Subject: Drawer tool trolley for our workshops

Hello,

We run a chain of car repair workshops and also sell equipment to other garages. We need a tool trolley with drawers that a mechanic can push to the car. We expect to take 3,000 a year. It sits in the middle of the market, so cost matters, but it must feel solid.

Sockets, spanners, screwdrivers and pliers should each have a drawer and be laid out in a single layer, and a missing tool must show at a glance. Power tools and consumables, in boxes up to 140 mm tall, need a drawer each. Allow 15 kg in a hand-tool drawer, 25 kg in a drawer for boxes and 140 kg spread over the top, 250 kg in all.

Drawers should open by at least four fifths of their depth. The trolley must stand with any one full drawer right out. Our people also keep two or three lightly filled drawers part open while they work.

One key should lock everything, and a locked drawer should stand a 200 N tug. Unlocked drawers must stay shut on the move and on sloping floors.

With drawers shut and wheels in line, it may be 850 mm wide including any handle, 520 mm deep and 1,000 mm high, with the top no lower than 800 mm. With a basic set of tools it should weigh less than 70 kg. One person steers it over concrete with 5 mm joints, and it must stay put when parked.

On top we want two spray cans up to 70 mm across, six screwdrivers with blades up to 8 mm, and small parts that don't roll off. Both sides must take our clip-on holders, which have 5 mm pegs, 10 mm long, at 38 mm pitch.

Expect oil, brake cleaner and 5 to 35 °C. Its corners and top edge must not mark a car's paint.

Regards,
Workshop equipment purchasing

## Design

**What it has to carry**

Nobody weighs a drawer before shutting it, so I rate above the brief: 200 N in a hand-tool drawer, 300 N in a deep one and 1,600 N on the top. With four and two drawers that makes 3,000 N. The trolley itself should weigh about 63 kg with tools, an estimate, so the wheels see about 3,620 N.

**Six drawers in one column**

Four kinds of hand tool and two kinds of boxed goods give four shallow drawers and two deep ones. Six equal drawers would be simpler to make. Even at the 1,000 mm height limit they would get only about 120 mm each, too little for a 140 mm box. Pitches of 70 and 170 mm fill 620 mm and leave 66 and 166 mm clear above the raised floors.

The drawers are 551 mm wide and 398 mm deep. A body widened to the 850 mm limit would give drawers of about 630 mm, but the slides have no rating left for that. A 45 kg pair, less a quarter for the width, carries 34 kg: 30 kg of load and about 4 kg of drawer.

The trays are 0.8 mm DC01 steel. Five beads, 2.4 mm high, run from front to back in each floor. As a strip 398 mm long, the beaded floor sags about 1.5 mm under 200 N; a flat one would sag over 30 mm and foul the drawer below. EVA foam, 35 mm thick, holds the hand tools in cut pockets, and an empty pocket shows.

**Standing with a full drawer out**

Single-extension runners open about three quarters, which is too little, so I buy three-rail ball slides. Their travel is 360 mm. The worst tipping line, with the front swivel wheel turned inward, passes 165 mm in front of the cabinet's middle; the open drawer's load sits at 367 mm. So 30 kg tips with 30 × 9.81 × 0.202 = 59 Nm. About 60 kg of empty cabinet resists with 97 Nm, less 15 Nm for the drawer's own weight moving out. That leaves roughly 23 Nm. Opening the full 400 mm would take another 13 Nm.

The usual interlock would stop two full drawers from opening together, but it would also stop the light ones that the mechanics keep part open. A label, one loaded drawer at a time, is not enough against tipping, so before release the cabinet needs an interlock that lets every drawer open half way, but one go further only while the others are shut. All six full and half out would use about 67 of the 97 Nm, 31 for the loads and 36 for the drawers' own weight; the device adds cost. Still to be worked out are the parts that sense each drawer both shut and half way, room for them beside or behind the trays, and stops that hold a full drawer when it is pulled hard. The model doesn't have this interlock yet.

**Four corners that close into boxes**

Slides riveted straight to a flat side sheet would leave that sheet to carry them alone: with a deep drawer out, the front rivet takes about 275 N. Instead, each corner is a U-shaped post of 1 mm DC01 whose two legs are welded to a recessed side panel, which closes it to a box. The inner leg carries the slides. The U is 41 mm wide with legs of 66 and 94 mm, so a brake's punch can't get in. The posts are punched in the coil and roll-formed.

The side panels carry 6 mm holes at 38 mm pitch for the holders, with 13.6 mm free behind the sheet.

Under the 1 mm top panel, two hat-section beams bring the worktop's load to a front rail and the back. Each beam end puts 400 N on the rail, 194 mm from a post: 77 Nm. The rail, the roof's skirt and a 40 mm strip of roof together have a section modulus of about 670 mm³, so the rail sees 115 MPa. DC01 may yield at 140 MPa, so this is one of the tighter places.

**One key for six drawers**

The natural place for a lock is the front, but the rail above the drawers is 18 mm high and the lock's head is 23 mm across. The cylinder goes into the left side, under the handle. Its cam is a 15 mm crank, and an 18 mm link takes the motion to a 6 mm cranked rod under the roof. The rod's rear crank moves an upright bar by 11.6 mm, and the bar drops into a notched hook on each drawer with 7 mm of lap. Unlocked, the cam stands just past dead centre, so the bar's weight can't turn the key.

**Shut while rolling**

A nickel-plated zinc bolt in each front hooks 3 mm into a window in the right post. A tab under the pull moves it 5 mm, which clears the post by 2 mm. The spring has 14 coils of 0.45 mm wire, about 0.57 N/mm. Fitted 5 mm short, it gives 2.9 N at rest and 5.7 N at full travel. A 25° ramp lets the drawer snap shut.

**Top, handle and corners**

A steel top would need a separate handle, can holder and screwdriver rack, and its edge would mark paint. One polypropylene moulding with a 3 mm wall does all of it: a dish 25 mm deep, two 86 mm wells, six 9 mm holes and two grips. Its ribs stand on the steel roof.

Polypropylene grows about 1.4 mm over the 640 mm between screws for a 15 °C change. The screws therefore clamp on the barrels of weld nuts and not on the plastic. The slots are tight at the handle and leave 1.85 mm each way at the far end.

Moulded bumpers cover the corners. The drawer fronts sit 20 mm back between the posts, so the aluminium pulls end 4 mm behind the bumpers.

**Wheels**

To climb a 5 mm joint, a 125 mm wheel needs a push of 0.43 of its load; a 100 mm wheel needs 0.48. I buy 125 mm castors rated at 150 kg: two swivelling with brakes at the handle end, and two fixed. Each pair bolts through the base into a 2 mm steel channel with weld nuts.

**Making it at 3,000 a year**

- Base, back, top, rail and beams are laser-cut and bent, which needs no tools of their own.
- Side panels, trays and fronts have many holes, so they are turret-punched and folded, with flanges for spot and plug welds.
- Small repeated steel parts are blanked in a die.
- Pulls are sawn from one extrusion. Worktop, bumpers and catch housings are injection moulded, with draft and even walls.
- The body is powder coated after welding, so holes allow for the coat and all plastics go on later.

**Order of assembly**

1. Weld the castor channels, with their nuts, into the base; then add the sides with their posts, the back and the top.
2. Coat the body black, and the welded drawers red.
3. Lower the lock bar through the roof; fit bumpers, cylinder, cam, link and rod.
4. Fit castors and slides.
5. Fit pulls and catches to the drawers, hang the drawers, and lay in foam and tools.
6. Screw on the worktop.

**Check against the brief**

- Size: met, 771 × 468 × 902.5 mm in 850 × 520 × 1,000, with the dish floor at 875 for a least height of 800. A swivel turned sideways puts its brake pedal about 60 mm beyond the top's edge.
- Mass: to be tested; the estimate is 63 kg.
- Drawer, top and total loads: to be tested. If one wheel hung free, the diagonal pair would carry about 1,810 N each, above their 1,470 N rating, so they must be rated at about 185 kg, or the body be shown to give enough to keep all four wheels down.
- Drawers and box height: met, four shallow and two deep, with 166 mm clear for 140.
- Missing tool shows: met, by a pocket for each.
- Opening: met, 90% against 80%.
- One full drawer out: to be tested, with about 23 Nm in hand.
- Two full drawers right out together: missed. Two deep ones take about 148 Nm, 118 for the loads and 30 for the drawers' own weight, against the cabinet's 97, so it tips, which the interlock has to prevent; to be tested also with all six full and half out.
- Light drawers part open: to be tested. Three shallow ones with 8 kg each, half out, use about 21 of the 97 Nm: 5 for the loads and 16 for the drawers' own weight.
- One key: met with all drawers shut. If one is ajar, the bar rests on its hook and none is locked until it is pushed home. A drawer left open can't be shut until the key is turned back.
- 200 N tug: to be tested. The hook works out at 78 MPa; bar and guide are still to be worked out.
- Staying shut: met on sloping floors, by a 3 mm hook and not by friction; to be tested with full drawers over joints.
- Steering and parking: to be tested.
- Joints: open. Full, at 313 kg, a 5 mm step met square from rest takes 0.43 × 1,535 = 660 N, too much for one person. The buyer must say whether 5 mm is a step or a gap; a step has to be taken rolling, which is to be tested, as even 200 mm wheels would need about 500 N from rest.
- Cans, screwdrivers, small parts and holders: met, with 86 mm wells for 70 mm, 9 mm holes for 8 mm, a 25 mm deep dish and 6 mm holes for 5 mm pegs.
- Temperature: not shown. The worktop's growth leaves 0.45 mm for moulding tolerance over 640 mm; that has to be worked out, and the far slots and the screw recesses above them enlarged to suit. Oil and brake cleaner: to be tested on the coat, treads and foam.
- Paint: met at the top edge and three corners, which are covered in plastic. At the fourth, the lock's metal head stands 4 mm proud of the bumper. It is about 60 mm inside the top's end, but a bonnet could reach it, so it needs a plastic rim.
- Solid feel: to be judged on a prototype.
- Cost: not costed, which has to be done before release.

design.py (build123d, millimetres) builds the pieces and their assembly, and ends with product, the parts list, where each made piece names the folder of its shop programs. Its other words: bodies: what moves as one, the first standing still; joins: how the copies of a body hold; joints: a tree, each at 0 in the pose drawn; stops: copies that meet at the end of a range; loops: pins that close a linkage; rolls: how it runs on the floor; springs: their two ends; order: each copy with the way it comes from, and how far; show: about six seconds of the product at work; along: threaded on before the wire is fixed; carries: the load of its use; yearly: how many are made in a year; spec: the ratings, loads, sizes and flows of such a product. Part 1 of 2:

FILE: design.py
"""Six-drawer roller tool cabinet."""
from functools import cache
from itertools import accumulate
from math import asin, cos, degrees, hypot, radians, sin, sqrt, tan

from build123d import *


# Body; its pieces have their origins on the floor
BODY_X, BODY_Y = 330, 226  # half width and half depth over the posts
BASE_Z, SILL_Z, ROOF_Z = 150, 220, 869
SHEET, BASE_T, CHANNEL_T = 1, 1.2, 2
SILL, CHANNEL_W, CHANNEL_LIP, CHANNEL_TOP = 28, 106, 22, 32
LAP = 16  # flanges for spot and plug welds
PLUG_HOLE, PLUG_IN, PLUG_X, PLUG_Z = 6, 9.5, range(-310, 311, 124), range(250, 841, 118)  # plug welds, where a lap backs onto a closed box
NUT_HOLE = 10.5  # takes the collar of an M8 weld nut, DIN 929
COAT, RIVET_HOLE = 0.2, 4.3  # what the powder takes off a hole, and a 4 mm rivet's hole before coating
POST_D, CARRIER_D = 66, 94  # the post's outer leg, and the inner leg that carries the slides
PANEL_X = 303  # face of the recessed side panel
PEG_D, PEG_PITCH, PEG_GRID, PEG_Z = 6, 38, (5, 14), 526
SLOT, SLOT_Y, SLOT_PITCH, SLOTS, SLOT_Z = (14, 9), 142, 60, 9, 520
STIFFENER_X, STIFFENER, BACK_SPAN = 95, (40, 12), (225, 845)
ROOF_BEAM, RAIL_W, RAIL_Z = (40, 17), 26, 850  # they carry the worktop's load
BEAM_SPAN = (RAIL_W - BODY_Y, BODY_Y - SHEET)

# Corner bumpers
BUMPER_SIDE, BUMPER_FRONT, BUMPER_W, BUMPER_R, WALL = 11, 4, 37, 6, 3  # the front leg ends clear of the catches
RELIEF, RELIEF_Z, RELIEF_PITCH, RELIEFS, SCALLOP_H, SCALLOP_W = 0.8, 170, 121, 5, 98, (28, 38)
BOSS_Y, BOSS_Z, BOSS_D, BOSS_SLOT, ACCESS_D = 40, (284, 526, 768), 8, (7, 4.2), 10
SPARE_Y, SPARE_Z = 12, (245, 412, 790)  # spare holes in the posts' inner legs

# Worktop, from its lower edge
TOP_Z, TOP_H, TOP_X, TOP_Y, DRAFT = 852, 48, (-407, 344), 234, 2
DISH_X, DISH_Y, DISH_DEEP, LEDGE = (-293, 303), 200, 25, (-212, 54)
WELLS, WELL_D = [(-264, 0), (-264, -112)], 86
PADS, PAD_D, PAD_H = [(-310, 198), (306, 198)], 44, 2.5
BIT_TRAY, BIT_TRAY_AT, LABEL, LABEL_X = (52, 20, 5), (-264, -190), (64, 68), -364
SPRUE_AT, SPRUE_D, MARK_AT, MARK_D, MARK_DEEP = (-26, 0), 10, (267, 177), 16, 0.6
RIM_X, FIXING_Y, FIXING_D, RACK_PITCH, RACK_HOLES, RACK_D = 320, 138, 17, 46, 6, 9
BARREL_D, BARREL_H, TOP_WASHER_T = 7, 5, 1  # the barrels of M5 weld tee nuts, so high above the roof, take the screws' clamp
BARREL_HOLE, TEE_D, TEE_T = 7.1, 15, 1.2  # their holes in the roof, and their flanges under it
FIXING_SLOTS = (8.5, 7.3, 90), (10.7, 8.1, 0)  # long, wide, turn: tight at the handle, free to grow at the far end
FIXINGS = [(x, y) for x in (-RIM_X, RIM_X) for y in (-FIXING_Y, FIXING_Y)]
GRIP_CENTRE, GRIP_BOW, GRIP_ARC, GRIP_R, GRIP_Z, GRIP_UNDER = (-40, 76), 370, (-6, 19), 17, 29, 13
GRIP_PARTING, GRIP_BELLY, GRIP_STEEL = 23, 21, 34  # the mould parts at the grips' widest line
HAND_X, NOSE_X, COLLAR, HORN_R, HORN_X = -347, -408, 1.2, 19, (-396, -374)
RIB, RIB_X, RIB_Y = 2.2, range(-150, 300, 100), (-FIXING_Y, -92, 0, 92, FIXING_Y)

# Drawers, from the top one down; their origins lie at the foot of the front's face
PITCHES, OPEN = [70, 70, 70, 70, 170, 170], [0, 70, 138, 227, 0, 0]
STACK_TOP, REVEAL, FACE_Y = 849, 3, -206
FRONT_W, FRONT_TOP, FRONT_SIDE, FRONT_FOOT = 570, 14, 8, 22
TRAY_W, TRAY_D, TRAY_DROP, DRAWER_T, DRAWER_R, HEM, TRAY_TAB = 551, 398, 4.5, 0.8, 1.2, 8, 18
BEAD, BEAD_R, BEAD_H, BEAD_PITCH, BEADS, BEAD_Y = (30, 340), 10, 2.4, 92, 5, 205  # they keep the floor off the drawer below
PULL_L, PULL_T, PULL_DROP, PULL_OUT, PULL_H, PULL_LIPS = 568, 1.6, 6, 20, 33, (0.22, 0.86)
RIVET_DROP, PULL_RIVETS, CATCH_RIVETS, PULL_HOLE, FRONT_HOLE = 20, tuple(range(-248, 212, 92)), (212, 248), 3.3, 4
BOTTOMS = [STACK_TOP - z for z in accumulate(PITCHES)]
HEIGHTS = [pitch - REVEAL for pitch in PITCHES]

# Catch, measured down from the top of the front
TAB_X, TAB_DROP, TAB = 268, 49, (4, 11, 10)
BOLT_X, BOLT_DROP, BOLT_T, NOSE_H, NOSE_LAP, CATCH_TRAVEL = (214, 272), (43, 56), 4, 11, 3, 5
HEAD_X, HEAD_T, RAMP, NOSE_LAND, BOLT_LIFT, LATCH_PLAY = 282, 8.5, 25, 0.6, 13, 1.5
NOSE_DROP, WAY_IN_DROP = (BOLT_DROP[1] - NOSE_H, BOLT_DROP[1]), BOLT_DROP[0] - BOLT_LIFT - 1
CASE_T, PLAY, SPRING_D, SPRING_WIRE, SPRING_L, SPRING_SEAT = 2, 0.25, 4, 0.45, 18, 11
SPRING_X, SPRING_DROP = BOLT_X[0] + SPRING_SEAT - SPRING_L, sum(BOLT_DROP) / 2

# Ball-bearing slide 45 x 400; once coated, its gap is the standard 12.7 to 13.2
SLIDE_H, SLIDE_L, SLIDE_DEEP, SLIDE_T, SLIDE_BALL, SLIDE_MH, SLIDE_DH = 45, 400, 12.7, 1.2, 3.5, 37.4, 29.8
SLIDE_CX, SLIDE_DX, SLIDE_HOLE, BALL_Z = (35, 355), (35, 365), 4.5, 7.6
SLIDE_BACK, SLIDE_Z = 11, 21  # on the drawer: behind its face and above its foot
TRAVEL = 360  # nine tenths of the tray, so that the cabinet stands with one fully loaded drawer out
SLIDE_PLAY = 0.2  # each side, for coat and tolerance; the rivets draw the thin walls in to the slide
INNER_X = TRAY_W / 2 + SLIDE_DEEP + 2 * SLIDE_PLAY
POST_W = BODY_X - INNER_X

# Central lock: cylinder 19 x 20 with flats 16 apart
LOCK_Y, LOCK_Z, LOCK_D, LOCK_FLAT, LOCK_L, PLUG_D, TAIL = -194, 828, 19, 16, 20, 13, 7
KEY_HOLE, KEY_IN, RING_R, SPARE_SWING = 30, 16, 9.5, 24
CAM_THROW, CAM_LEAD, CAM_W, CAM_T, CAM_WAY_IN = 15, 13, 16, 2, 11  # unlocked, it stands just past dead centre
LINK_L, LINK_W, LINK_PLAY, PIVOT_D, PIVOT_SHANK, PIVOT_HEAD = 18, 12, 0.2, 5, 4, (8, 1.2)
LEVER_OFFSET, ROD_HOLE = 9, 6.6
ROD_D, ROD_R, ROD_X, LEVER, CRANK, CRANK_Y, CRANK_END = 6, 9, -195, 130, 80, 178, 37
BRACKET_Y, BRACKET_W, BRACKET_FOOT, BRACKET_RIVETS = (-174, 167), 34, 22, 16
BAR_W, BAR_D, BAR_T, BAR_FOOT, BAR_FORK, WINDOW, BAR_PLAY, GUIDE_LIP = 21, 17, 1.5, 234, (15, 16), (7, 26), 0.8, 7.5
HOOK_Z, HOOK_H, HOOK_L, HOOK_NOTCH, HOOK_BEVEL, HOOK_LAP, HOOK_T, HOOK_CLEAR, HOOK_PLAY = 45, 17, 31, 8, 4, 40, 2, 4.5, 3.5
LOCK_X = -BODY_X - BUMPER_SIDE
LEVER_Y, BAR_X, BAR_Y = LOCK_Y + LEVER_OFFSET, -(TRAY_W + HOOK_T) / 2, BODY_Y - SHEET - BAR_PLAY - BAR_D
CAM_X = LOCK_X + LOCK_L + 0.2
LINK_X = CAM_X + 1.5 * CAM_T + LINK_PLAY
PIVOTS = [Vector(CAM_THROW, 0).rotate(Axis.Z, CAM_LEAD + turn) for turn in (0, 90)]  # up and back from the lock's axis, unlocked and locked
LIFTS = [at.X + sqrt(LINK_L**2 - (at.Y - LEVER_OFFSET) ** 2) for at in PIVOTS]  # the lever over that axis
ROD_Z = LOCK_Z + LIFTS[0]

# Castors: the standard plate of 100 x 85, with M8 holes at 80 x 60
CASTOR_X, CASTOR_Y, PLATE, BOLTS, BOLT_HOLE, FORK_T = 276, 180, (100, 85), (80, 60), 9, 3
WHEEL_D, WHEEL_W, RIM_D, HUB, AXLE_D, TRAIL, CROWN_Z, PEDAL_AT = 125, 36, 108, 40, 10, 30, -14, (-66, -25)
BRAKE_TURN, BRAKE_BITE, SHOE_T, WASHER_T = 15, 1, 2.5, 1.6  # trodden down, the shoe bites into the tread
AXLE_Z = WHEEL_D / 2 - BASE_Z

# Foam trays; a tool's pocket is its depth and slots (x0, x1, width) along it
FOAM, FOAM_Y = (540, 376, 35), 16
SPANNERS = {19: 250, 17: 225, 15: 200, 13: 180}  # across flats: length
POCKETS = {
    **{f"Spanner {af}": (6, [(0, 0, 2 * af + 3), (0, long, af + 2), (long, long, 1.7 * af - 1)]) for af, long in SPANNERS.items()},
    "Socket": (20, [(0, 0, 23)]),
    "Bit socket": (12, [(3, 46, 12)]),
    "Screwdriver": (22, [(2, 68, 29), (68, 202, 12)]),
    "Pliers": (10, [(15, 80, 52), (80, 170, 25)]),
    "Spanner channel": (20, [(0, 190, 32)]),
    "Driver channel": (22, [(0, 474, 26)]),
    "Pliers channel": (22, [(0, 352, 26)]),
}
LAYOUTS = {  # tool, x, y, turn
    "Socket foam": [("Socket", x, y, 0) for y in (-80, 40) for x in (-180, -60, 60, 180)],
    "Spanner foam": [(f"Spanner {af}", -190, y, 0) for af, y in zip(SPANNERS, (-80, -28, 20, 62))] + [("Socket", x, -40, 0) for x in (130, 180)],
    "Driver foam": [("Screwdriver", x, -90, 90) for x in (-200, -140, 225)] + [("Bit socket", x, -70, 90) for x in range(-60, 180, 26)],
    "Pliers foam": [("Pliers", x, -70, 90) for x in (-190, -80, 80)] + [("Screwdriver", 0, -70, 90)] + [("Socket", x, -25, 0) for x in (180, 220)],
}
CHANNELS = {"Spanner foam": [("Spanner channel", -100, -105, 90)], "Driver foam": [("Driver channel", -226, -22, 0)], "Pliers foam": [("Pliers channel", -234, -5, 0)]}
CUTS = {foam: tools + CHANNELS.get(foam, []) for foam, tools in LAYOUTS.items()}  # the channels let fingers under the tools that lie flat

UP, DOWN = (Align.CENTER, Align.CENTER, Align.MIN), (Align.CENTER, Align.CENTER, Align.MAX)
SIDES = (-1, 1)


def strip(points, t, r=None):
    """Section of a sheet whose middle runs through points, bent at inside radius r."""
    with BuildSketch() as section:
        with BuildLine():
            FilletPolyline(points, radius=(r or t) + t / 2)
        trace(line_width=t)
    return section.sketch


def both_ways(half):
    """A half outline and its mirror image."""
    return [(-x, y) for x, y in reversed(half)] + half


def block(x, y, z):
    """A box between pairs of coordinates."""
    return Solid.make_box(*(abs(b - a) for a, b in (x, y, z)), Plane((min(x), min(y), min(z))))


def patch(x, y):
    """A rectangle between pairs of coordinates."""
    return Face.make_rect(abs(x[1] - x[0]), abs(y[1] - y[0]), Plane((sum(x) / 2, sum(y) / 2, 0)))


def disc(at, d):
    return Face(Wire.make_circle(d / 2, Plane((*at, 0))))


def lock_section(play):
    with BuildSketch() as section:
        Circle((LOCK_D + play) / 2)
        Rectangle(LOCK_FLAT + play, 2 * LOCK_D, mode=Mode.INTERSECT)
    return section.sketch


def bracket_rivets():
    return [(ROD_X + s * BRACKET_RIVETS / 2, y - way * BRACKET_FOOT / 2) for y, way in zip(BRACKET_Y, SIDES) for s in SIDES]


def castor_bolts(x):
    return [(x + i * BOLTS[0] / 2, j * CASTOR_Y + k * BOLTS[1] / 2) for j in SIDES for i in SIDES for k in SIDES]


# ---- Body

def make_base():
    y, low, high = BODY_Y - SHEET - BASE_T / 2, BASE_Z + BASE_T / 2, SILL_Z - BASE_T / 2
    with BuildPart() as base:
        with BuildSketch(Plane.YZ):
            add(strip(both_ways([(y, low), (y, high), (y - SILL, high)]), BASE_T))
        extrude(amount=BODY_X - SHEET, both=True)
        with Locations(castor_bolts(-CASTOR_X) + castor_bolts(CASTOR_X)):
            Hole(BOLT_HOLE / 2, SILL_Z - 2 * BASE_T)
    return base.part


def make_castor_channel():
    """Slides into the base's end, where its outer wall is the side sill."""
    x, low, high = BODY_X - SHEET - CHANNEL_T / 2 - CASTOR_X, BASE_Z + BASE_T + CHANNEL_T / 2, SILL_Z - BASE_T - CHANNEL_T / 2
    with BuildPart() as channel:
        with BuildSketch(Plane.XZ):
            add(strip([(x - CHANNEL_W, low + CHANNEL_LIP), (x - CHANNEL_W, low), (x, low), (x, high), (x - CHANNEL_TOP, high)], CHANNEL_T))
        extrude(amount=BODY_Y - SHEET - 2 * BASE_T, both=True)
        with Locations(castor_bolts(0)):
            Hole(NUT_HOLE / 2, low + CHANNEL_T)
    return channel.part


def make_post(lock):
    """About its outer corner. Both legs are welded to the side panel, which closes it to a box.
    One hand takes the lock, the other the catches; at the back, each has those holes to spare."""
    m, top, inner = SHEET / 2, ROOF_Z - 2 * SHEET, Plane.YZ.offset(POST_W)
    lock_at, face, foot = (BODY_Y + LOCK_Y, LOCK_Z), BODY_Y + FACE_Y, BODY_X - PANEL_X + SHEET + m
    with BuildPart() as post:
        with BuildSketch(Plane.XY.offset(BASE_Z)):
            add(strip([(m, POST_D), (m, m), (POST_W - m, m), (POST_W - m, CARRIER_D), (foot, CARRIER_D), (foot, CARRIER_D + LAP)], SHEET))
        extrude(amount=top - BASE_Z)
        add([block((x, POST_W), (y, BODY_Y), (BASE_Z, SILL_Z)) for x, y in ((POST_W - 4 * SHEET, 0), (foot - SHEET, POST_D))], mode=Mode.SUBTRACT)  # the inner leg stands on the sill
        with BuildSketch(Plane.YZ):
            with Locations([(BOSS_Y, z) for z in BOSS_Z]):  # slots, as the bumper grows with warmth
                SlotOverall(*BOSS_SLOT, rotation=90)
            with Locations([(POST_D - PLUG_IN, z) for z in PLUG_Z]):
                Circle(PLUG_HOLE / 2)
            if lock:
                with Locations(lock_at):
                    add(lock_section(0.2 + COAT))
        extrude(amount=SHEET, mode=Mode.SUBTRACT)
        with BuildSketch(inner):
            with Locations([(BOSS_Y, z) for z in BOSS_Z]):
                Circle(ACCESS_D / 2)
            with Locations([(SPARE_Y, z) for z in SPARE_Z]):
                Circle(3)
            with Locations([(face + SLIDE_BACK + SLIDE_CX[0], z + SLIDE_Z) for z in BOTTOMS]):
                Circle(RIVET_HOLE / 2)
            if lock:  # way in for the lock's nut and its socket, and a slot that guides the rod's lever
                with Locations(lock_at):
                    Rectangle(33, 33)
                with Locations((BODY_Y + LEVER_Y, LOCK_Z)):
                    Rectangle(ROD_D + 1.5, top - LOCK_Z, align=(Align.CENTER, Align.MIN))
            else:  # windows for the catches
                with Locations([(face + DRAWER_T + PLAY - LATCH_PLAY, z + h - sum(NOSE_DROP) / 2) for z, h in zip(BOTTOMS, HEIGHTS)]):
                    Rectangle(HEAD_T + 3 * LATCH_PLAY, NOSE_H + 4 * LATCH_PLAY, align=(Align.MIN, Align.CENTER))
        extrude(amount=-SHEET, mode=Mode.SUBTRACT)
        if not lock:
            mirror(about=Plane.YZ, mode=Mode.REPLACE)
    return post.part


def make_side_panel():
    m, y = SHEET / 2, BODY_Y - POST_D + SHEET / 2
    flange = BODY_X - PANEL_X - SHEET - m
    with BuildPart() as panel:
        with BuildSketch(Plane.XY.offset(SILL_Z - BASE_T)):
            add(strip(both_ways([(y, -m), (y, flange), (y + LAP, flange)]), SHEET))
        extrude(amount=ROOF_Z - SHEET - SILL_Z + BASE_T)
        with BuildSketch(Plane.XZ):
            with Locations((0, PEG_Z)), GridLocations(PEG_PITCH, PEG_PITCH, *PEG_GRID):
                Circle(PEG_D / 2)
            with Locations((0, SLOT_Z)), GridLocations(2 * SLOT_Y, SLOT_PITCH, 2, SLOTS):
                Rectangle(*SLOT)
        extrude(amount=SHEET, mode=Mode.SUBTRACT)
    return panel.part


def make_back_panel():
    x, foot = INNER_X - SHEET / 2, SILL_Z - LAP
    with BuildPart() as back:
        with BuildSketch(Plane.XY.offset(foot)):
            add(strip(both_ways([(x, -SHEET / 2), (x, -LAP)]), SHEET))
        extrude(amount=ROOF_Z - 2 * SHEET - foot)
        add([block((s * (INNER_X - 4 * SHEET), s * INNER_X), (-LAP, 0), (foot, SILL_Z + SHEET)) for s in SIDES], mode=Mode.SUBTRACT)  # clears the sill
    return back.part


def make_stiffener(section, span):
    """A hat section for the back or the roof, with its flanges on y = 0."""
    x, y, m = section[0] / 2, section[1], SHEET / 2
    with BuildPart() as stiffener:
        with BuildSketch():
            add(strip(both_ways([(x, -y), (x, -m), (x + LAP, -m)]), SHEET))
        extrude(amount=(span[1] - span[0]) / 2, both=True)
    return stiffener.part


def make_front_rail():
    """It forms a box with the top panel, and takes the roof beams' load to the posts."""
    front, back, low = BASE_T / 2 - BODY_Y, BEAM_SPAN[0] - BASE_T / 2, RAIL_Z + BASE_T / 2
    with BuildPart() as rail:
        with BuildSketch(Plane.YZ):
            add(strip([(front, ROOF_Z - 2 * SHEET), (front, low), (back, low), (back, ROOF_Z - SHEET)], BASE_T))
        extrude(amount=INNER_X - 0.1, both=True)
    return rail.part


def make_top_panel():
    m = SHEET / 2
    with BuildPart() as top:
        for plane, across, along in ((Plane.XZ, BODY_X, BODY_Y), (Plane.YZ, BODY_Y, BODY_X)):
            with BuildSketch(plane):
                add(strip(both_ways([(across + m, -m), (across + m, -LAP)]), SHEET))
            extrude(amount=along - SHEET, both=True)
        with Locations(FIXINGS):
            Hole(BARREL_HOLE / 2)
        with Locations((-RIM_X, 0)), GridLocations(0, RACK_PITCH, 1, RACK_HOLES):
            Hole(RACK_D / 2 + 1)
        with Locations(bracket_rivets()):
            Hole(RIVET_HOLE / 2)
        with Locations([Location((x, 0, -PLUG_IN), (90, 0, 0)) for x in PLUG_X] + [Location((0, s * (BODY_Y - POST_D / 2), -PLUG_IN), (0, 90, 0)) for s in SIDES]):
            Hole(PLUG_HOLE / 2)
        with BuildSketch():  # lock bar and cam go in here once the body is coated
            with Locations((BAR_X, BAR_Y - 2)):
                Rectangle(BAR_W + 4, BODY_Y, align=(Align.CENTER, Align.MIN))
            with Locations((CAM_X + CAM_WAY_IN + CAM_T, LOCK_Y + LEVER_OFFSET / 2)):
                Rectangle(5 * CAM_T, 2 * CAM_W)
        extrude(amount=-LAP, mode=Mode.SUBTRACT)
    return top.part


def make_bumper(hand, lock=False):
    """About the outer corner of its post; it stands off the side on screw bosses."""
    x, y, top = -BUMPER_SIDE, -BUMPER_FRONT, TOP_Z - 0.5
    lines = [RELIEF_Z + k * RELIEF_PITCH for k in range(RELIEFS + 1)]
    lock_at = (BODY_Y + LOCK_Y, LOCK_Z)
    with BuildPart() as bumper:
        with BuildSketch(Plane.XY.offset(BASE_Z)) as section:
            Polygon((x, y), (BUMPER_W, y), (BUMPER_W, y + WALL - 0.3), (x + WALL, y + WALL + 0.3), (x + WALL, POST_D - WALL - 0.5),
                    (0, POST_D - WALL + 0.5), (0, POST_D), (x, POST_D - 0.5), align=None)
            for corner, r in (((x, y), BUMPER_R), ((x + WALL, y + WALL), BUMPER_R - WALL), ((x, POST_D), WALL)):
                fillet(section.vertices().sort_by_distance(corner)[0], r)
        extrude(amount=top - BASE_Z)
        faces = ((Plane.XZ.offset(-y), -RELIEF, BUMPER_W), (Plane.YZ.offset(x), RELIEF, POST_D))
        for (plane, deep, edge), wide in zip(faces, SCALLOP_W):
            with BuildSketch(plane), Locations([(edge, z + RELIEF_PITCH / 2) for z in lines[:-1]]):
                RectangleRounded(2 * wide, SCALLOP_H, wide - 1)
            extrude(amount=deep, mode=Mode.SUBTRACT)
        with BuildSketch(*[Plane.XY.offset(z) for z in lines]):  # lines that run round the corner
            add(strip([(0.6 * BUMPER_W, y), (x, y), (x, POST_D)], 2 * RELIEF, BUMPER_R - RELIEF))
        extrude(amount=1, both=True, mode=Mode.SUBTRACT)
        with BuildSketch(Plane.YZ.offset(x + WALL)):
            with Locations([(BOSS_Y, z) for z in BOSS_Z]):
                Circle(BOSS_D / 2)
            if lock:
                with Locations(lock_at):
                    Circle(LOCK_D / 2 + WALL)
        extrude(amount=BUMPER_SIDE - WALL, taper=1)
        with Locations([Location((0, BOSS_Y, z), (0, 90, 0)) for z in BOSS_Z]):
            Hole(1.4, 9.1)
        if lock:
            with Locations(Location((x, *lock_at), (0, 90, 0))):
                Cone(LOCK_D / 2 + 0.1, LOCK_D / 2 + 0.3, BUMPER_SIDE, align=UP, mode=Mode.SUBTRACT)
        if hand < 0:
            mirror(about=Plane.YZ, mode=Mode.REPLACE)
    return bumper.part


# ---- Worktop

def recess(outline, deep, slope, r=0):
    """What a drafted recess takes out of the worktop, with a radius at its floor."""
    with BuildPart() as plug:
        extrude(-outline.faces()[0].moved(Pos(0, 0, TOP_H + PAD_H + 1)), deep + PAD_H + 1, taper=slope)
        if r:
            fillet(plug.edges().group_by(Axis.Z)[0], r)
    return plug.part


def arch(r, foot):
    """Section of the handle: a half round on drafted legs."""
    splay = r + (GRIP_Z - foot) * tan(radians(DRAFT))
    with BuildSketch() as section:
        with BuildLine():
            Polyline((-r, GRIP_Z), (-splay, foot), (splay, foot), (r, GRIP_Z))
            ThreePointArc((r, GRIP_Z), (0, GRIP_Z + r), (-r, GRIP_Z))
        make_face()
    return section.sketch

def grips(section, start, end):
    """A section swept along both bows of the handle, between two angles."""
    with BuildPart() as pair:
        with BuildSketch(Plane(Location((*GRIP_CENTRE, 0), -end) * Plane.XZ.location)):
            with Locations((-GRIP_BOW, 0)):
                add(section)
        revolve(axis=Axis((*GRIP_CENTRE, 0), (0, 0, 1)), revolution_arc=end - start)
        mirror(about=Plane.XZ)
    return pair.part

def bow_point(r, angle):
    return GRIP_CENTRE[0] - r * cos(radians(angle)), GRIP_CENTRE[1] + r * sin(radians(angle))


def under_grips():
    """The room round both grips between their collars, up to their widest line."""
    start, end = GRIP_ARC[0] + COLLAR + 0.1, GRIP_ARC[1] - COLLAR - 0.1
    with BuildPart() as room:
        with BuildSketch():
            Polygon([bow_point(GRIP_BOW + s * GRIP_STEEL, a) for s, a in ((1, start), (-1, start), (-1, end), (1, end))], align=None)
        extrude(amount=GRIP_PARTING, taper=3)
        mirror(about=Plane.XZ)
    return room.part


@cache
def worktop_form(w):
    """The worktop as a solid, w inside its skin."""
    foot, top, (start, end) = -1 if w else 0, TOP_H - w, GRIP_ARC
    outer = [bow_point(1.1 * GRIP_BOW, a) for a in GRIP_ARC]
    inner = [(HAND_X, GRIP_CENTRE[1] + (GRIP_CENTRE[0] - HAND_X) * tan(radians(a))) for a in GRIP_ARC]
    with BuildSketch() as hand:
        Polygon(outer[0], inner[0], inner[1], outer[1], align=None)
        fillet(hand.vertices().group_by(Axis.X)[-1], 18)
        offset(amount=w, kind=Kind.INTERSECTION)
    with BuildSketch() as dish:
        add(patch(DISH_X, (-DISH_Y, DISH_Y)))
        add(patch((DISH_X[0], LEDGE[0]), (-DISH_Y, LEDGE[1])), mode=Mode.SUBTRACT)
        fillet(dish.vertices().sort_by_distance(LEDGE)[0], WELL_D / 2)
        with Locations(PADS):
            Circle(PAD_D / 2 + 2, mode=Mode.SUBTRACT)
        fillet([v for v in dish.vertices() if hypot(v.X - LEDGE[0], v.Y - LEDGE[1]) > WELL_D / 2 + 1], 9)
        offset(amount=w)
    with BuildSketch() as bit_tray, Locations(BIT_TRAY_AT):
        RectangleRounded(BIT_TRAY[0] + 2 * w, BIT_TRAY[1] + 2 * w, 5 + w)
    with BuildPart() as form:
        with BuildSketch(Plane.XY.offset(foot)) as plan:
            add(patch((TOP_X[0] + w, TOP_X[1] - w), (w - TOP_Y, TOP_Y - w)))
            fillet(plan.vertices().group_by(Axis.X)[0], 30 - w)
            fillet(plan.vertices().group_by(Axis.X)[-1], 8 - w)
        extrude(amount=top - foot, taper=DRAFT)
        fillet(form.edges().group_by(Axis.Z)[-1], 4.5 - w)
        with BuildSketch(Plane.XZ.offset(-TOP_Y), Plane.XZ.offset(FIXING_Y)):  # the horns round down to the grips
            add(patch((NOSE_X, TOP_X[0] + HORN_R), (GRIP_Z, TOP_H + 1)))
            add(disc((TOP_X[0] + HORN_R, GRIP_Z), 2 * (HORN_R - w) + 0.4), mode=Mode.SUBTRACT)
        extrude(amount=TOP_Y - FIXING_Y, mode=Mode.SUBTRACT)
        with BuildSketch(Plane.XZ), Locations((NOSE_X, 0)):
            add(arch(GRIP_R + 1.5 - w, foot))
        extrude(amount=GRIP_CENTRE[1], both=True)
        opening = recess(hand.sketch, TOP_H + 2, DRAFT)
        add([opening, opening.mirror(Plane.XZ)], mode=Mode.SUBTRACT)
        add(grips(arch(GRIP_R - 1.35 * w, foot), start - 0.3 - w / 4, end + 0.3 + w / 4))
        for a, b in ((start - 0.3 - w / 4, start + COLLAR - w / 6), (end - COLLAR + w / 6, end + 0.3 + w / 4)):
            add(grips(arch(GRIP_R + 1 - 1.35 * w, foot), a, b))
        with Locations([(*at, top) for at in PADS]):
            Cone(PAD_D / 2 - w, PAD_D / 2 - w - 0.5, PAD_H, align=UP)
        add(recess(dish.sketch, DISH_DEEP + w, 6, 4 + w), mode=Mode.SUBTRACT)
        for at in WELLS:
            add(recess(disc(at, WELL_D + 2 * w), DISH_DEEP + w, 3, 3 + w), mode=Mode.SUBTRACT)
        for at in FIXINGS:
            add(recess(disc(at, FIXING_D + 2 * w), TOP_Z + TOP_H - ROOF_Z - (0 if w else BARREL_H), 1), mode=Mode.SUBTRACT)
        add(recess(bit_tray.sketch, BIT_TRAY[2] + w, 6), mode=Mode.SUBTRACT)
        if not w:
            with BuildSketch(Plane.XY.offset(TOP_H)), Locations((LABEL_X, 0)):
                RectangleRounded(*LABEL, 4)
            with BuildSketch(Plane.XY.offset(TOP_H - DISH_DEEP)):
                add([disc(SPRUE_AT, SPRUE_D), disc(MARK_AT, MARK_D)])
            extrude(amount=-MARK_DEEP, mode=Mode.SUBTRACT)
    return form.part


def make_worktop():
    seat = TOP_Z + TOP_H - ROOF_Z
    ribs = [patch((x - RIB / 2, x + RIB / 2), (-TOP_Y, TOP_Y)) for x in RIB_X] + [patch((NOSE_X - 2 * GRIP_R, TOP_X[1]), (y - RIB / 2, y + RIB / 2)) for y in RIB_Y]
    with BuildPart() as room:
        add(worktop_form(WALL))
        add([recess(rib, seat, 0.6) for rib in ribs], mode=Mode.SUBTRACT)  # they stand on the top panel
    with BuildSketch() as belly:  # rounds the grips underneath
        with Locations((0, GRIP_PARTING)):
            Ellipse(GRIP_R, GRIP_BELLY)
        add(patch((-GRIP_Z, GRIP_Z), (GRIP_UNDER, GRIP_Z)), mode=Mode.INTERSECT)
    with BuildPart() as worktop:
        add(worktop_form(0))
        add(room.part, mode=Mode.SUBTRACT)
        with BuildSketch(Plane.XZ):  # the skirt sweeps up to the handle
            with BuildLine():
                rise = RadiusArc((HORN_X[1], 0), (HORN_X[0], GRIP_UNDER - 0.5), 30)
                Polyline(rise @ 1, (NOSE_X - GRIP_Z, GRIP_UNDER - 0.5), (NOSE_X - GRIP_Z, 0), rise @ 0)
            make_face()
        extrude(amount=TOP_Y, both=True, mode=Mode.SUBTRACT)
        add(under_grips() - grips(belly.sketch, *GRIP_ARC), mode=Mode.SUBTRACT)
        with Locations((-RIM_X, 0)), GridLocations(0, RACK_PITCH, 1, RACK_HOLES):  # screwdriver rack
            Hole(RACK_D / 2)
        with BuildSketch():
            for x, y in FIXINGS:
                with Locations((x, y)):
                    SlotOverall(*FIXING_SLOTS[x > 0])
        extrude(amount=TOP_H, mode=Mode.SUBTRACT)
    return worktop.part


# ---- Drawers

def nose_gap(h, x, run, way_in):
    """Two steps in a right side: the slot that the catch's nose runs in, and above it the nose's way in."""
    top = h - NOSE_DROP[0] + 1
    return [block((x, FRONT_W), (0, run), (h - NOSE_DROP[1] - 4, top)), block((x, FRONT_W), (0, way_in), (top, h - WAY_IN_DROP))]


def bead_places():
    return [((k - (BEADS - 1) / 2) * BEAD_PITCH, BEAD_Y) for k in range(BEADS)]


def make_tray(h, beads=True):
    t, m, bend = DRAWER_T, DRAWER_T / 2, DRAWER_R + DRAWER_T
    x, floor, rim, fold = TRAY_W / 2 - m, t + m, h - TRAY_DROP - m, 2 * DRAWER_R + t
    start, end, back, tab = t + bend, TRAY_D - fold - 1.5 * t, TRAY_D - m, TRAY_D - t - m - 0.05
    with BuildPart() as tray:
        with BuildSketch(Plane.XZ.offset(-start)):  # floor and hemmed sides
            add(strip(both_ways([(x, floor), (x, rim), (x - fold, rim), (x - fold, rim - HEM)]), t, DRAWER_R))
        extrude(amount=start - end)
        with BuildSketch(Plane.YZ):  # hemmed back
            add(strip([(end, floor), (back, floor), (back, rim), (back - fold, rim), (back - fold, rim - HEM)], t, DRAWER_R))
        extrude(amount=x - fold - 1.5, both=True)
        crest = rim + m - bend
        add(block((-TRAY_W, TRAY_W), (0, FRONT_TOP), (crest, h)), mode=Mode.SUBTRACT)  # the hems begin behind the front's top flange
        add(block((m - x, x - m), (0, FRONT_TOP), (HEM, h)), mode=Mode.SUBTRACT)
        for y, top in ((t + m, crest), (tab, rim - HEM - 2)):  # tabs, turned in and spot welded to the front and to the tray's own back
            with BuildSketch(Plane.XY.offset(HEM)):
                add([strip([(s * x, TRAY_D / 2), (s * x, y), (s * (x - TRAY_TAB), y)], t, DRAWER_R) for s in SIDES])
            extrude(amount=top - HEM)
        add(nose_gap(h, x - TRAY_TAB, t + BOLT_T + 3 * PLAY, HEAD_T + TAB[2] + 4.5), mode=Mode.SUBTRACT)  # the slot's edge bears a tug on the shut drawer
        for z, mode in ((2 * t, Mode.ADD), (t, Mode.SUBTRACT)) if beads else ():
            with BuildSketch(Plane.XY.offset(z)), Locations(bead_places()):
                RectangleRounded(BEAD[0] + 2 * BEAD_H, BEAD[1] + 2 * BEAD_H, BEAD_R + BEAD_H)
            extrude(amount=BEAD_H, taper=45, mode=mode)
        with Locations([Location((0, SLIDE_BACK + y, SLIDE_Z), (0, 90, 0)) for y in SLIDE_DX]):
            Hole(RIVET_HOLE / 2, TRAY_W)
    return tray.part


def make_front(h):
    t, m, bend, fold = DRAWER_T, DRAWER_T / 2, DRAWER_R + DRAWER_T, 2 * DRAWER_R + DRAWER_T
    x, top, edge = FRONT_W / 2 - m, h - m, FRONT_TOP - m
    with BuildPart() as front:
        with BuildSketch(Plane.YZ):
            add(strip([(FRONT_FOOT, m), (m, m), (m, top), (edge, top), (edge, top - fold), (edge - HEM + 1, top - fold)], t, DRAWER_R))
        extrude(amount=FRONT_W / 2 - bend, both=True)
        with BuildSketch(Plane.XY.offset(bend)):
            add(strip(both_ways([(x, m), (x, FRONT_SIDE)]), t, DRAWER_R))
        extrude(amount=h - 2 * bend)
        add([block((s * TRAY_W / 2, s * FRONT_W), (FRONT_SIDE, FRONT_FOOT), (0, t)) for s in SIDES], mode=Mode.SUBTRACT)  # clears the slides
        add(nose_gap(h, FRONT_W / 2 - bend - t, FRONT_SIDE, FRONT_SIDE), mode=Mode.SUBTRACT)
        with BuildSketch(Plane.XZ):
            with Locations([(x, h - RIVET_DROP) for x in PULL_RIVETS + CATCH_RIVETS]):
                Circle(FRONT_HOLE / 2)
            with Locations((TAB_X - CATCH_TRAVEL / 2 + PLAY, h - TAB_DROP + BOLT_LIFT / 2)):  # its upper part, behind the pull, is the tab's way in
                Rectangle(TAB[0] + CATCH_TRAVEL + 2 * PLAY, TAB[1] + BOLT_LIFT + 2)
        extrude(amount=-t, mode=Mode.SUBTRACT)
    return front.part


def pull_section():
    m, tip = PULL_T / 2, (PULL_T - PULL_OUT, PULL_T - PULL_DROP - PULL_H)
    with BuildSketch() as section:
        with BuildLine():
            bow = ThreePointArc((-m, -PULL_DROP - m), (-0.65 * PULL_OUT, -PULL_DROP - 0.37 * PULL_H), tip)
        trace(line_width=PULL_T)
        with Locations([bow @ u + (bow % u).rotate(Axis.Z, -90) * m for u in PULL_LIPS]):  # two lips frame the label strip
            Circle(0.7)
        with Locations((-m, -PULL_DROP)):
            RectangleRounded(PULL_T, RIVET_DROP + 1, 0.5, align=(Align.CENTER, Align.MAX))
        with Locations(tip):  # a bead for the fingers
            Circle(PULL_T)
    return section.sketch


def make_pull():
    """Its origin lies at the top of the front's face."""
    with BuildPart() as pull:
        with BuildSketch(Plane.YZ):
            add(pull_section())
        extrude(amount=PULL_L / 2, both=True)
        with Locations([Location((x, 0, -RIVET_DROP), (-90, 0, 0)) for x in PULL_RIVETS + CATCH_RIVETS]):
            Hole(PULL_HOLE / 2, 2 * PULL_T)
    return pull.part


def make_catch_bolt():
    """Its front face lies on z = 0 and its finger tab below, x and y as on the front."""
    tip, rise = INNER_X + NOSE_LAP, (HEAD_T - NOSE_LAND) * tan(radians(RAMP))
    with BuildPart() as bolt:
        with BuildSketch():
            add([patch(BOLT_X, BOLT_DROP), patch((BOLT_X[1], tip), NOSE_DROP)])
            with Locations((BOLT_X[0], SPRING_DROP)):
                Rectangle(2 * SPRING_SEAT, SPRING_D + 2 * PLAY, mode=Mode.SUBTRACT)
        extrude(amount=BOLT_T, taper=1.5)
        extrude(patch((HEAD_X, tip), NOSE_DROP), HEAD_T, taper=1.5)
        with BuildSketch(Plane.XZ):  # ramp that rides over the post
            Polygon((tip, NOSE_LAND), (tip, HEAD_T), (tip - rise, HEAD_T), align=None)
        extrude(amount=-2 * BOLT_DROP[1], mode=Mode.SUBTRACT)
        with BuildSketch(-Plane.XY), Locations((TAB_X, -TAB_DROP)):
            RectangleRounded(*TAB[:2], 1.2)
        extrude(amount=TAB[2], taper=2)
    return bolt.part


def catch_room():
    """The hollow that bolt and spring run in, open to the right for the nose."""
    with BuildPart() as room:
        with BuildSketch():
            add(patch((SPRING_X, BOLT_X[1]), (BOLT_DROP[0] - PLAY, BOLT_DROP[1] + PLAY)))
            add(patch((BOLT_X[1], BOLT_X[1] + 2 * CASE_T), (NOSE_DROP[0] - PLAY, NOSE_DROP[1] + PLAY)))
        extrude(amount=BOLT_T + 2 * PLAY, taper=0.6)
    return room.part


def make_catch_housing():
    """It lies on the back of the front at z = 0, x and y as on the front."""
    x, y = (SPRING_X - CASE_T, BOLT_X[1] + CASE_T), (BOLT_DROP[0] - PLAY - CASE_T, BOLT_DROP[1] + PLAY + CASE_T)
    with BuildPart() as housing:
        with BuildSketch() as shell:
            add(patch(x, y))
            fillet(shell.vertices().group_by(Axis.Y)[-1], CASE_T)
        extrude(amount=BOLT_T + 2 * PLAY + CASE_T, taper=1)
        with BuildSketch() as flange:
            add(patch(x, (WAY_IN_DROP + 1, y[0] + CASE_T)))
            add(patch((x[0], CATCH_RIVETS[1] + 7), (RIVET_DROP - 7, y[0])))  # it ends short of the tray's tab
            fillet(flange.vertices().group_by(Axis.Y)[0], CASE_T)
            with Locations([(at, RIVET_DROP) for at in CATCH_RIVETS]):
                Circle((PULL_HOLE + PLAY) / 2, mode=Mode.SUBTRACT)
        extrude(amount=CASE_T)
        add(catch_room(), mode=Mode.SUBTRACT)
    return housing.part


def make_catch_spring():
    with BuildPart() as spring:
        Cylinder(SPRING_D / 2, SPRING_L, align=UP)
        Hole(SPRING_D / 2 - SPRING_WIRE)
    return spring.part


def make_lock_hook():
    """It lies flat on the tray's side, with x = 0 at the tray's back; the bar drops into its notch."""
    bar, neck = BAR_Y - FACE_Y - TRAY_D, HOOK_H - HOOK_NOTCH
    with BuildPart() as hook:
        with BuildSketch():
            Polygon((-HOOK_LAP, 0), (HOOK_L, 0), (HOOK_L, HOOK_H - HOOK_BEVEL), (HOOK_L - HOOK_BEVEL, HOOK_H), (-HOOK_LAP, HOOK_H), align=None)
            add(patch((bar - HOOK_PLAY, bar + BAR_T + HOOK_PLAY), (neck, HOOK_H)), mode=Mode.SUBTRACT)
        extrude(amount=HOOK_T)
    return hook.part


def pockets(foam):
    """Each slot of a foam tray: its two centres, width and depth."""
    return [(*[(x + at * cos(radians(turn)), y + at * sin(radians(turn))) for at in ends], width, POCKETS[tool][0])
            for tool, x, y, turn in CUTS[foam] for *ends, width in POCKETS[tool][1]]


def make_foam(name):
    with BuildPart() as foam:
        Box(*FOAM, align=DOWN)
        for a, b, width, deep in pockets(name):
            with BuildSketch():
                add(disc(a, width)) if a == b else SlotArc(Edge.make_line(a, b), width)
            extrude(amount=-deep, mode=Mode.SUBTRACT)
    return foam.part


# ---- Central lock

def make_lock_cam():
    """A crank on the lock's square tail."""
    with BuildPart() as cam:
        with BuildSketch():
            SlotCenterPoint(PIVOTS[0] / 2, PIVOTS[0], CAM_W)
            Rectangle(TAIL + 0.2, TAIL + 0.2, mode=Mode.SUBTRACT)
            with Locations(PIVOTS[0]):
                Circle(PIVOT_SHANK / 2 + 0.05, mode=Mode.SUBTRACT)
        extrude(amount=CAM_T)
    return cam.part


def make_lock_link():
    """About its pivot on the cam; its eye lifts the rod's lever to unlock, and draws it down and holds it there to lock."""
    with BuildPart() as link:
        with BuildSketch():
            SlotCenterPoint((LINK_L / 2, 0), (LINK_L, 0), LINK_W)
            add([disc((0, 0), PIVOT_D + LINK_PLAY), disc((LINK_L, 0), ROD_HOLE)], mode=Mode.SUBTRACT)
        extrude(amount=CAM_T)
    return link.part


ROD_PATH = [(-LEVER, LEVER_Y), (0, LEVER_Y), (0, CRANK_Y), (-CRANK, CRANK_Y), (-CRANK, CRANK_Y + CRANK_END)]


def make_lock_rod():
    """The link moves its lever at the front; its crank at the back moves the bar."""
    with BuildPart() as rod:
        with BuildLine():
            FilletPolyline(ROD_PATH, radius=ROD_R)
        with BuildSketch(Plane((*ROD_PATH[0], 0), z_dir=(1, 0, 0))):
            Circle(ROD_D / 2)
        sweep()
    return rod.part


def make_rod_bracket():
    top = ROOF_Z - SHEET - ROD_Z - BASE_T / 2
    with BuildPart() as bracket:
        with BuildSketch(Plane.YZ):
            add(strip([(0, -1.5 * ROD_D), (0, top), (BRACKET_FOOT, top)], BASE_T))
        extrude(amount=BRACKET_W / 2, both=True)
        with Locations(Rot(90, 0, 0)):
            Hole(ROD_D / 2 + 0.2)
        with Locations([(s * BRACKET_RIVETS / 2, BRACKET_FOOT / 2, top) for s in SIDES]):
            Hole(RIVET_HOLE / 2, BASE_T)
    return bracket.part


def make_lock_bar():
    """The fork at its top takes the rod's crank, which drives it both ways."""
    m, top = BAR_T / 2, ROD_Z - BAR_FORK[1] / 2
    with BuildPart() as bar:
        with BuildSketch(Plane.XY.offset(BAR_FOOT)):
            add(strip(both_ways([(BAR_W / 2 - m, m), (BAR_W / 2 - m, BAR_D)]), BAR_T))
        extrude(amount=top - BAR_FOOT)
        with BuildSketch(Plane.XZ):
            with Locations((0, ROD_Z)):
                Rectangle(*BAR_FORK)
            with Locations((ROD_X - CRANK - BAR_X - ROD_HOLE / 2 - BAR_PLAY, ROD_Z + ROD_D / 2)):
                SlotOverall(BAR_W, ROD_HOLE, align=(Align.MIN, Align.MAX), mode=Mode.SUBTRACT)
        extrude(amount=-BAR_T)
        with BuildSketch(Plane.XZ), Locations([(0, z + HOOK_Z + HOOK_H + HOOK_CLEAR) for z in BOTTOMS]):
            Rectangle(*WINDOW, align=(Align.CENTER, Align.MAX))
        extrude(amount=-BAR_T, mode=Mode.SUBTRACT)
    return bar.part


def make_bar_guide():
    """It shuts the bar in against the back panel and that panel's flange."""
    m = BAR_T / 2
    x, y = BAR_W / 2 + BAR_PLAY + m, BAR_D + 2 * BAR_PLAY + m
    with BuildPart() as guide:
        with BuildSketch():
            add(strip([(x + LAP, -m), (x, -m), (x, -y), (x - GUIDE_LIP, -y)], BAR_T))
        extrude(amount=(BACK_SPAN[1] - BACK_SPAN[0]) / 2, both=True)
    return guide.part


# ---- Bought: lock, with its head on z = 0 and the key toward +z

def make_lock_barrel():
    with BuildPart() as barrel:
        with BuildSketch(Plane.XY.rotated((0, 0, 90))):
            add(lock_section(0))
        extrude(amount=-LOCK_L)
        Cone(11.5, 10, 4, align=UP)
        Hole(PLUG_D / 2 + 0.05)
    return barrel.part


def make_lock_plug():
    with BuildPart() as plug:
        with Locations((0, 0, 4)):
            Cylinder(PLUG_D / 2, LOCK_L + 4.2, align=DOWN)
            Box(7.8, 2.3, KEY_IN, align=DOWN, mode=Mode.SUBTRACT)
        with Locations((0, 0, -LOCK_L - 0.2)):  # square tail and its M6 stud
            Box(TAIL, TAIL, CAM_T - 0.1, align=DOWN)
            Cylinder(3, 9.5, align=DOWN)
    return plug.part


def make_key_blade():
    """About the hole for its ring."""
    with BuildPart() as blade:
        with BuildSketch(Plane.XZ):
            add(patch((-3.75, 3.75), (4 - KEY_IN - KEY_HOLE, -19)))
            with Locations([(4.2, -KEY_HOLE - z) for z in (0, 3, 6, 9)]):
                RegularPolygon(1.5, 4, mode=Mode.SUBTRACT)
        extrude(amount=1, both=True)
    return blade.part


def make_key_bow():
    with BuildPart() as bow:
        with BuildSketch(Plane.XZ) as outline:
            Polygon(both_ways([(7, -19), (12, -7), (6, 5)]), align=None)
            fillet(outline.vertices(), 3)
            Circle(2.5, mode=Mode.SUBTRACT)
        extrude(amount=2, both=True)
    return bow.part


def make_key_ring():
    with BuildPart() as ring:
        Torus(RING_R, 0.8)
    return ring.part


# ---- Bought: slide, with the cabinet rail's back on z = 0 and its front end at x = 0

def slide_rail(height, web, lip, turned, back, front):
    low = min(web, lip)
    with BuildPart() as rail:
        with BuildSketch(Plane.YZ.offset(back)):
            with Locations((0, low)):
                Rectangle(height, abs(lip - web), align=(Align.CENTER, Align.MIN))
            with Locations((0, low + (SLIDE_T if web < lip else -SLIDE_T))):
                Rectangle(height - 2 * SLIDE_T - 2 * turned, abs(lip - web), align=(Align.CENTER, Align.MIN), mode=Mode.SUBTRACT)
            with Locations((0, (web + lip) / 2)):
                Rectangle(height - 2 * SLIDE_T, abs(lip - web) - 2 * SLIDE_T, mode=Mode.SUBTRACT)
        extrude(amount=front - back)
        fillet(rail.edges().filter_by(Axis.X).group_by(Axis.Z)[0 if web < lip else -1], SLIDE_T)
    return rail.part

def ball_rows(x, outer, inner):
    return Locations([Location((-x * SLIDE_L, s * (outer + inner - 2 * SLIDE_T) / 4, BALL_Z), (0, 90, 0)) for s in SIDES])


def lug(x, z0, z1):
    """A stop, x back from the front end."""
    return [block((-x, 3 - x), (7 * s, 11 * s), (z0, z1)) for s in SIDES]

def make_cabinet_rail():
    with BuildPart() as rail:
        add(slide_rail(SLIDE_H, 0, SLIDE_DEEP - 1.8, 1.5, -SLIDE_L, 0))
        with ball_rows(0.5, SLIDE_H, SLIDE_MH):
            Cylinder(SLIDE_BALL / 2 + 0.05, SLIDE_L + 1, mode=Mode.SUBTRACT)
        with Locations((-SLIDE_L + 1.5, 0, 0)):  # bumper at the back
            Box(3, SLIDE_H / 3, SLIDE_DEEP - 0.5, align=UP)
        add(lug(SLIDE_L - TRAVEL / 2 - 6, SLIDE_T, 3.1))
        with Locations([(-x, 0, SLIDE_T) for x in SLIDE_CX]):
            Hole(SLIDE_HOLE / 2)
    return rail.part


def make_middle_rail():
    with BuildPart() as rail:
        add(slide_rail(SLIDE_MH, 3.4, SLIDE_DEEP - 1.4, 1.5, 3 - SLIDE_L, -1))
        add(lug(SLIDE_L - 3, 1.5, 9) + lug(SLIDE_L - TRAVEL / 2 - 9, 4, 9))
        with Locations((-SLIDE_CX[0] - TRAVEL / 2, 0, 4)):  # opens the way to the front rivet when the slide is right out
            Hole(6)
        for x, outer, inner in ((0.74, SLIDE_H, SLIDE_MH), (0.26, SLIDE_MH, SLIDE_DH)):
            with ball_rows(x, outer, inner):
                Cylinder(SLIDE_BALL / 2, 0.44 * SLIDE_L)
    return rail.part


def make_drawer_rail():
    with BuildPart() as rail:
        add(slide_rail(SLIDE_DH, SLIDE_DEEP, 5.2, 0, 3 - SLIDE_L, 0))
        with ball_rows(0.5, SLIDE_MH, SLIDE_DH):
            Cylinder(SLIDE_BALL / 2 + 0.05, SLIDE_L + 1, mode=Mode.SUBTRACT)
        add(lug(SLIDE_L - 6, 6, SLIDE_DEEP))
        with Locations([(-x, 0, SLIDE_DEEP) for x in SLIDE_DX]):
            Hole(SLIDE_HOLE / 2)
    return rail.part


# ---- Bought: castors, with the plate's top on z = 0

def castor_plate():
    with BuildPart() as plate:
        with BuildSketch():
            RectangleRounded(*PLATE, 8)
            with GridLocations(*BOLTS, 2, 2):
                Circle(BOLT_HOLE / 2, mode=Mode.SUBTRACT)
        extrude(amount=-FORK_T)
    return plate.part


def axle(x):
    with BuildPart() as bolt:
        with BuildSketch(Plane.XZ), Locations((x, AXLE_Z)):
            Circle(AXLE_D / 2)
        extrude(amount=HUB / 2 + FORK_T, both=True)
        for s in SIDES:
            with BuildSketch(Plane.XZ.offset(s * (HUB / 2 + FORK_T))), Locations((x, AXLE_Z)):
                RegularPolygon(7, 6, major_radius=False)
            extrude(amount=5 * s)
    return bolt.part


def make_swivel_plate():
    with BuildPart() as plate:
        add(castor_plate())
        with Locations((0, 0, -FORK_T)):
            Cone(29, 25, 5, align=DOWN)  # upper ball race
            Cylinder(6, -CROWN_Z + 0.2, align=DOWN)  # king pin
        with Locations((0, 0, CROWN_Z - FORK_T - 0.2)):
            Cylinder(10, 2.5, align=DOWN)
    return plate.part


def make_swivel_fork():
    with BuildPart() as fork:
        with BuildSketch(Plane.XZ) as side:
            Polygon((14, CROWN_Z), (-48, CROWN_Z), (-80, -21), (-80, -35), (-43, -42), (-43, AXLE_Z), (-19, AXLE_Z - 7), (14, -42), align=None)
            fillet(side.vertices().sort_by_distance((-43, -42))[0], 12)
            with Locations((-TRAIL, AXLE_Z)):
                Circle(13.2)
        extrude(amount=HUB / 2 + FORK_T, both=True)
        with Locations((0, 0, CROWN_Z - FORK_T)):
            Cylinder(30, FORK_T - CROWN_Z - 8.05, align=UP)  # lower ball race
            Hole(6.1, -CROWN_Z)
        add(block((-PLATE[0], 14), (-HUB / 2, HUB / 2), (-BASE_Z, CROWN_Z - FORK_T)), mode=Mode.SUBTRACT)
        add(axle(-TRAIL))
        with BuildSketch(Plane.XZ), Locations(PEDAL_AT):  # the pedal's rivet
            Circle(2.5)
        extrude(amount=HUB / 2 + FORK_T + 1, both=True)
        for s in SIDES:
            with BuildSketch(Plane.XZ.offset(s * (HUB / 2 + FORK_T))):  # pressed rib, and the rivet of the brake's spring
                with Locations((-TRAIL, AXLE_Z + 35)):
                    SlotOverall(44, 9, rotation=90)
                with Locations((-50, -23)):
                    Circle(3.5)
            extrude(amount=1.2 * s)
    return fork.part


def make_brake_pedal():
    braked = Vector(-TRAIL, AXLE_Z) + Vector(WHEEL_D / 2 - BRAKE_BITE + SHOE_T / 2, 0).rotate(Axis.Z, 135) - PEDAL_AT
    shoe = braked.rotate(Axis.Z, -BRAKE_TURN)
    with BuildPart() as pedal:
        with BuildSketch(Plane.XZ):
            with Locations(PEDAL_AT):
                Circle(4.5)
                add(strip([(0, 3), (-24, 3), (-32, -1), (-46, -3)], SHOE_T))  # tread for the foot
                with Locations((-37, -0.7), (-42, -1.4)):  # its ribs
                    Circle(1.2)
                add(strip([(0, 0), (-7, -10), shoe], SHOE_T))
                with Locations(shoe):
                    Circle(SHOE_T / 2)
                Circle(2.6, mode=Mode.SUBTRACT)
        extrude(amount=HUB / 2 - 0.4, both=True)
    return pedal.part


def make_fixed_fork():
    with BuildPart() as fork:
        with BuildSketch(Plane.XZ) as side:
            Polygon(both_ways([(8, AXLE_Z - 14), (25, AXLE_Z + 22), (25, -FORK_T)]), align=None)
            fillet(side.vertices().group_by(Axis.Y)[1], 50)
            fillet(side.vertices().group_by(Axis.Y)[0], 10)
        extrude(amount=HUB / 2 + FORK_T, both=True)
        Box(PLATE[0], HUB, BASE_Z, align=DOWN, mode=Mode.SUBTRACT)
        add([castor_plate(), axle(0)])
    return fork.part


def make_wheel():
    with BuildPart() as wheel:
        Cylinder(RIM_D / 2, WHEEL_W)
        for s in SIDES:
            with BuildSketch(Plane.XY.offset(s * WHEEL_W / 2)):
                Circle(RIM_D / 2 - 4)
                with PolarLocations(0, 6, angular_range=180):
                    Rectangle(RIM_D, 2.5, mode=Mode.SUBTRACT)
            extrude(amount=-4 * s, mode=Mode.SUBTRACT)
        Cylinder(RIM_D / 2 + 2, WHEEL_W / 3)  # keys the tread
        Cylinder(14, HUB - 0.4)
        Hole(AXLE_D / 2 + 0.1)
    return wheel.part


def make_tread():
    with BuildPart() as tread:
        Cylinder(WHEEL_D / 2, WHEEL_W)
        fillet(tread.edges().filter_by(GeomType.CIRCLE), 7)
        Hole(RIM_D / 2)
        Cylinder(RIM_D / 2 + 2, WHEEL_W / 3, mode=Mode.SUBTRACT)
    return tread.part


# ---- Bought: fasteners

def make_rivet(d, grip):
    """A blind rivet as set."""
    with BuildPart() as rivet:
        Cone(d, 0.6 * d, 0.35 * d, align=UP)
        Cylinder(d / 2, grip, align=DOWN)
        with Locations((0, 0, -grip)):
            Cone(0.5 * d, 0.72 * d, d, align=DOWN)
    return rivet.part


def make_link_rivet():
    """A shoulder rivet as set, with its shoulder on z = 0."""
    with BuildPart() as rivet:
        Cylinder(PIVOT_SHANK / 2, CAM_T, align=UP)
        Cylinder(PIVOT_D / 2, CAM_T + 2 * LINK_PLAY, align=DOWN)
        with Locations((0, 0, CAM_T)):
            Cone(0.75 * PIVOT_SHANK, 0.6 * PIVOT_SHANK, 1, align=UP)
        with Locations((0, 0, -CAM_T - 2 * LINK_PLAY)):
            Cylinder(PIVOT_HEAD[0] / 2, PIVOT_HEAD[1], align=DOWN)
    return rivet.part


def make_screw(d, long, head, high):
    with BuildPart() as screw:
        Cylinder(head / 2, high, align=UP)
        fillet(screw.edges().group_by(Axis.Z)[-1], 0.6 * high)
        with BuildSketch(Plane.XY.offset(high)):
            RegularPolygon(d / 3, 6, major_radius=False)
        extrude(amount=-high / 2, mode=Mode.SUBTRACT)
        Cylinder(d / 2, long, align=DOWN)
    return screw.part


def make_castor_bolt():
    with BuildPart() as bolt:
        with BuildSketch():
            RegularPolygon(6.5, 6, major_radius=False)
        extrude(amount=5.3)
        Cylinder(4, 16, align=DOWN)
    return bolt.part


def make_ring(bore, outside, thick):
    """A washer."""
    with BuildPart() as ring:
        Cylinder(outside / 2, thick, align=UP)
        Hole(bore / 2)
    return ring.part


def make_nut(d, flats, high):
    with BuildPart() as nut:
        with BuildSketch():
            RegularPolygon(flats / 2, 6, major_radius=False)
            Circle(d / 2, mode=Mode.SUBTRACT)
        extrude(amount=high)
    return nut.part


def make_weld_nut():
    """As welded, with its three projections fused."""
    with BuildPart() as nut:
        add(make_nut(8, 14, 6.5))
        Cylinder(NUT_HOLE / 2 - 0.05, 0.9, align=DOWN)  # centring collar
        Hole(4)
    return nut.part


def make_tee_nut():
    """As welded, with the face of its flange on z = 0 and its three projections fused."""
    with BuildPart() as nut:
        Cylinder(TEE_D / 2, TEE_T, align=DOWN)
        Cylinder(BARREL_D / 2, SHEET + BARREL_H, align=UP)
        Hole(2.5)
    return nut.part


def make_cam_nut():
    with BuildPart() as nut:
        add(make_nut(6, 10, 5.2))
        Cylinder(4.7, 7, align=UP)  # collar with the nylon ring
        Hole(3)
    return nut.part


# ---- Bought: tools, lying on z = 0 along x

def make_spanner(af):
    long = SPANNERS[af]
    with BuildPart() as spanner:
        with BuildSketch():
            add([disc((0, 0), 2 * af + 4), patch((0, long), (-0.45 * af, 0.45 * af)), disc((long, 0), 1.7 * af)])
            Rectangle(2 * af, af, rotation=15, align=(Align.MAX, Align.CENTER), mode=Mode.SUBTRACT)
            with Locations((long, 0)):
                RegularPolygon(af / 2, 6, major_radius=False, mode=Mode.SUBTRACT)
        extrude(amount=af / 2)
    return spanner.part


def make_socket():
    with BuildPart() as socket:
        Cylinder(12, 38, align=UP)
        Box(12.7, 12.7, 38, align=UP, mode=Mode.SUBTRACT)  # 1/2 inch drive
        with BuildSketch(Plane.XY.offset(38)):
            RegularPolygon(9.5, 6, major_radius=False)
        extrude(amount=-16, mode=Mode.SUBTRACT)
    return socket.part
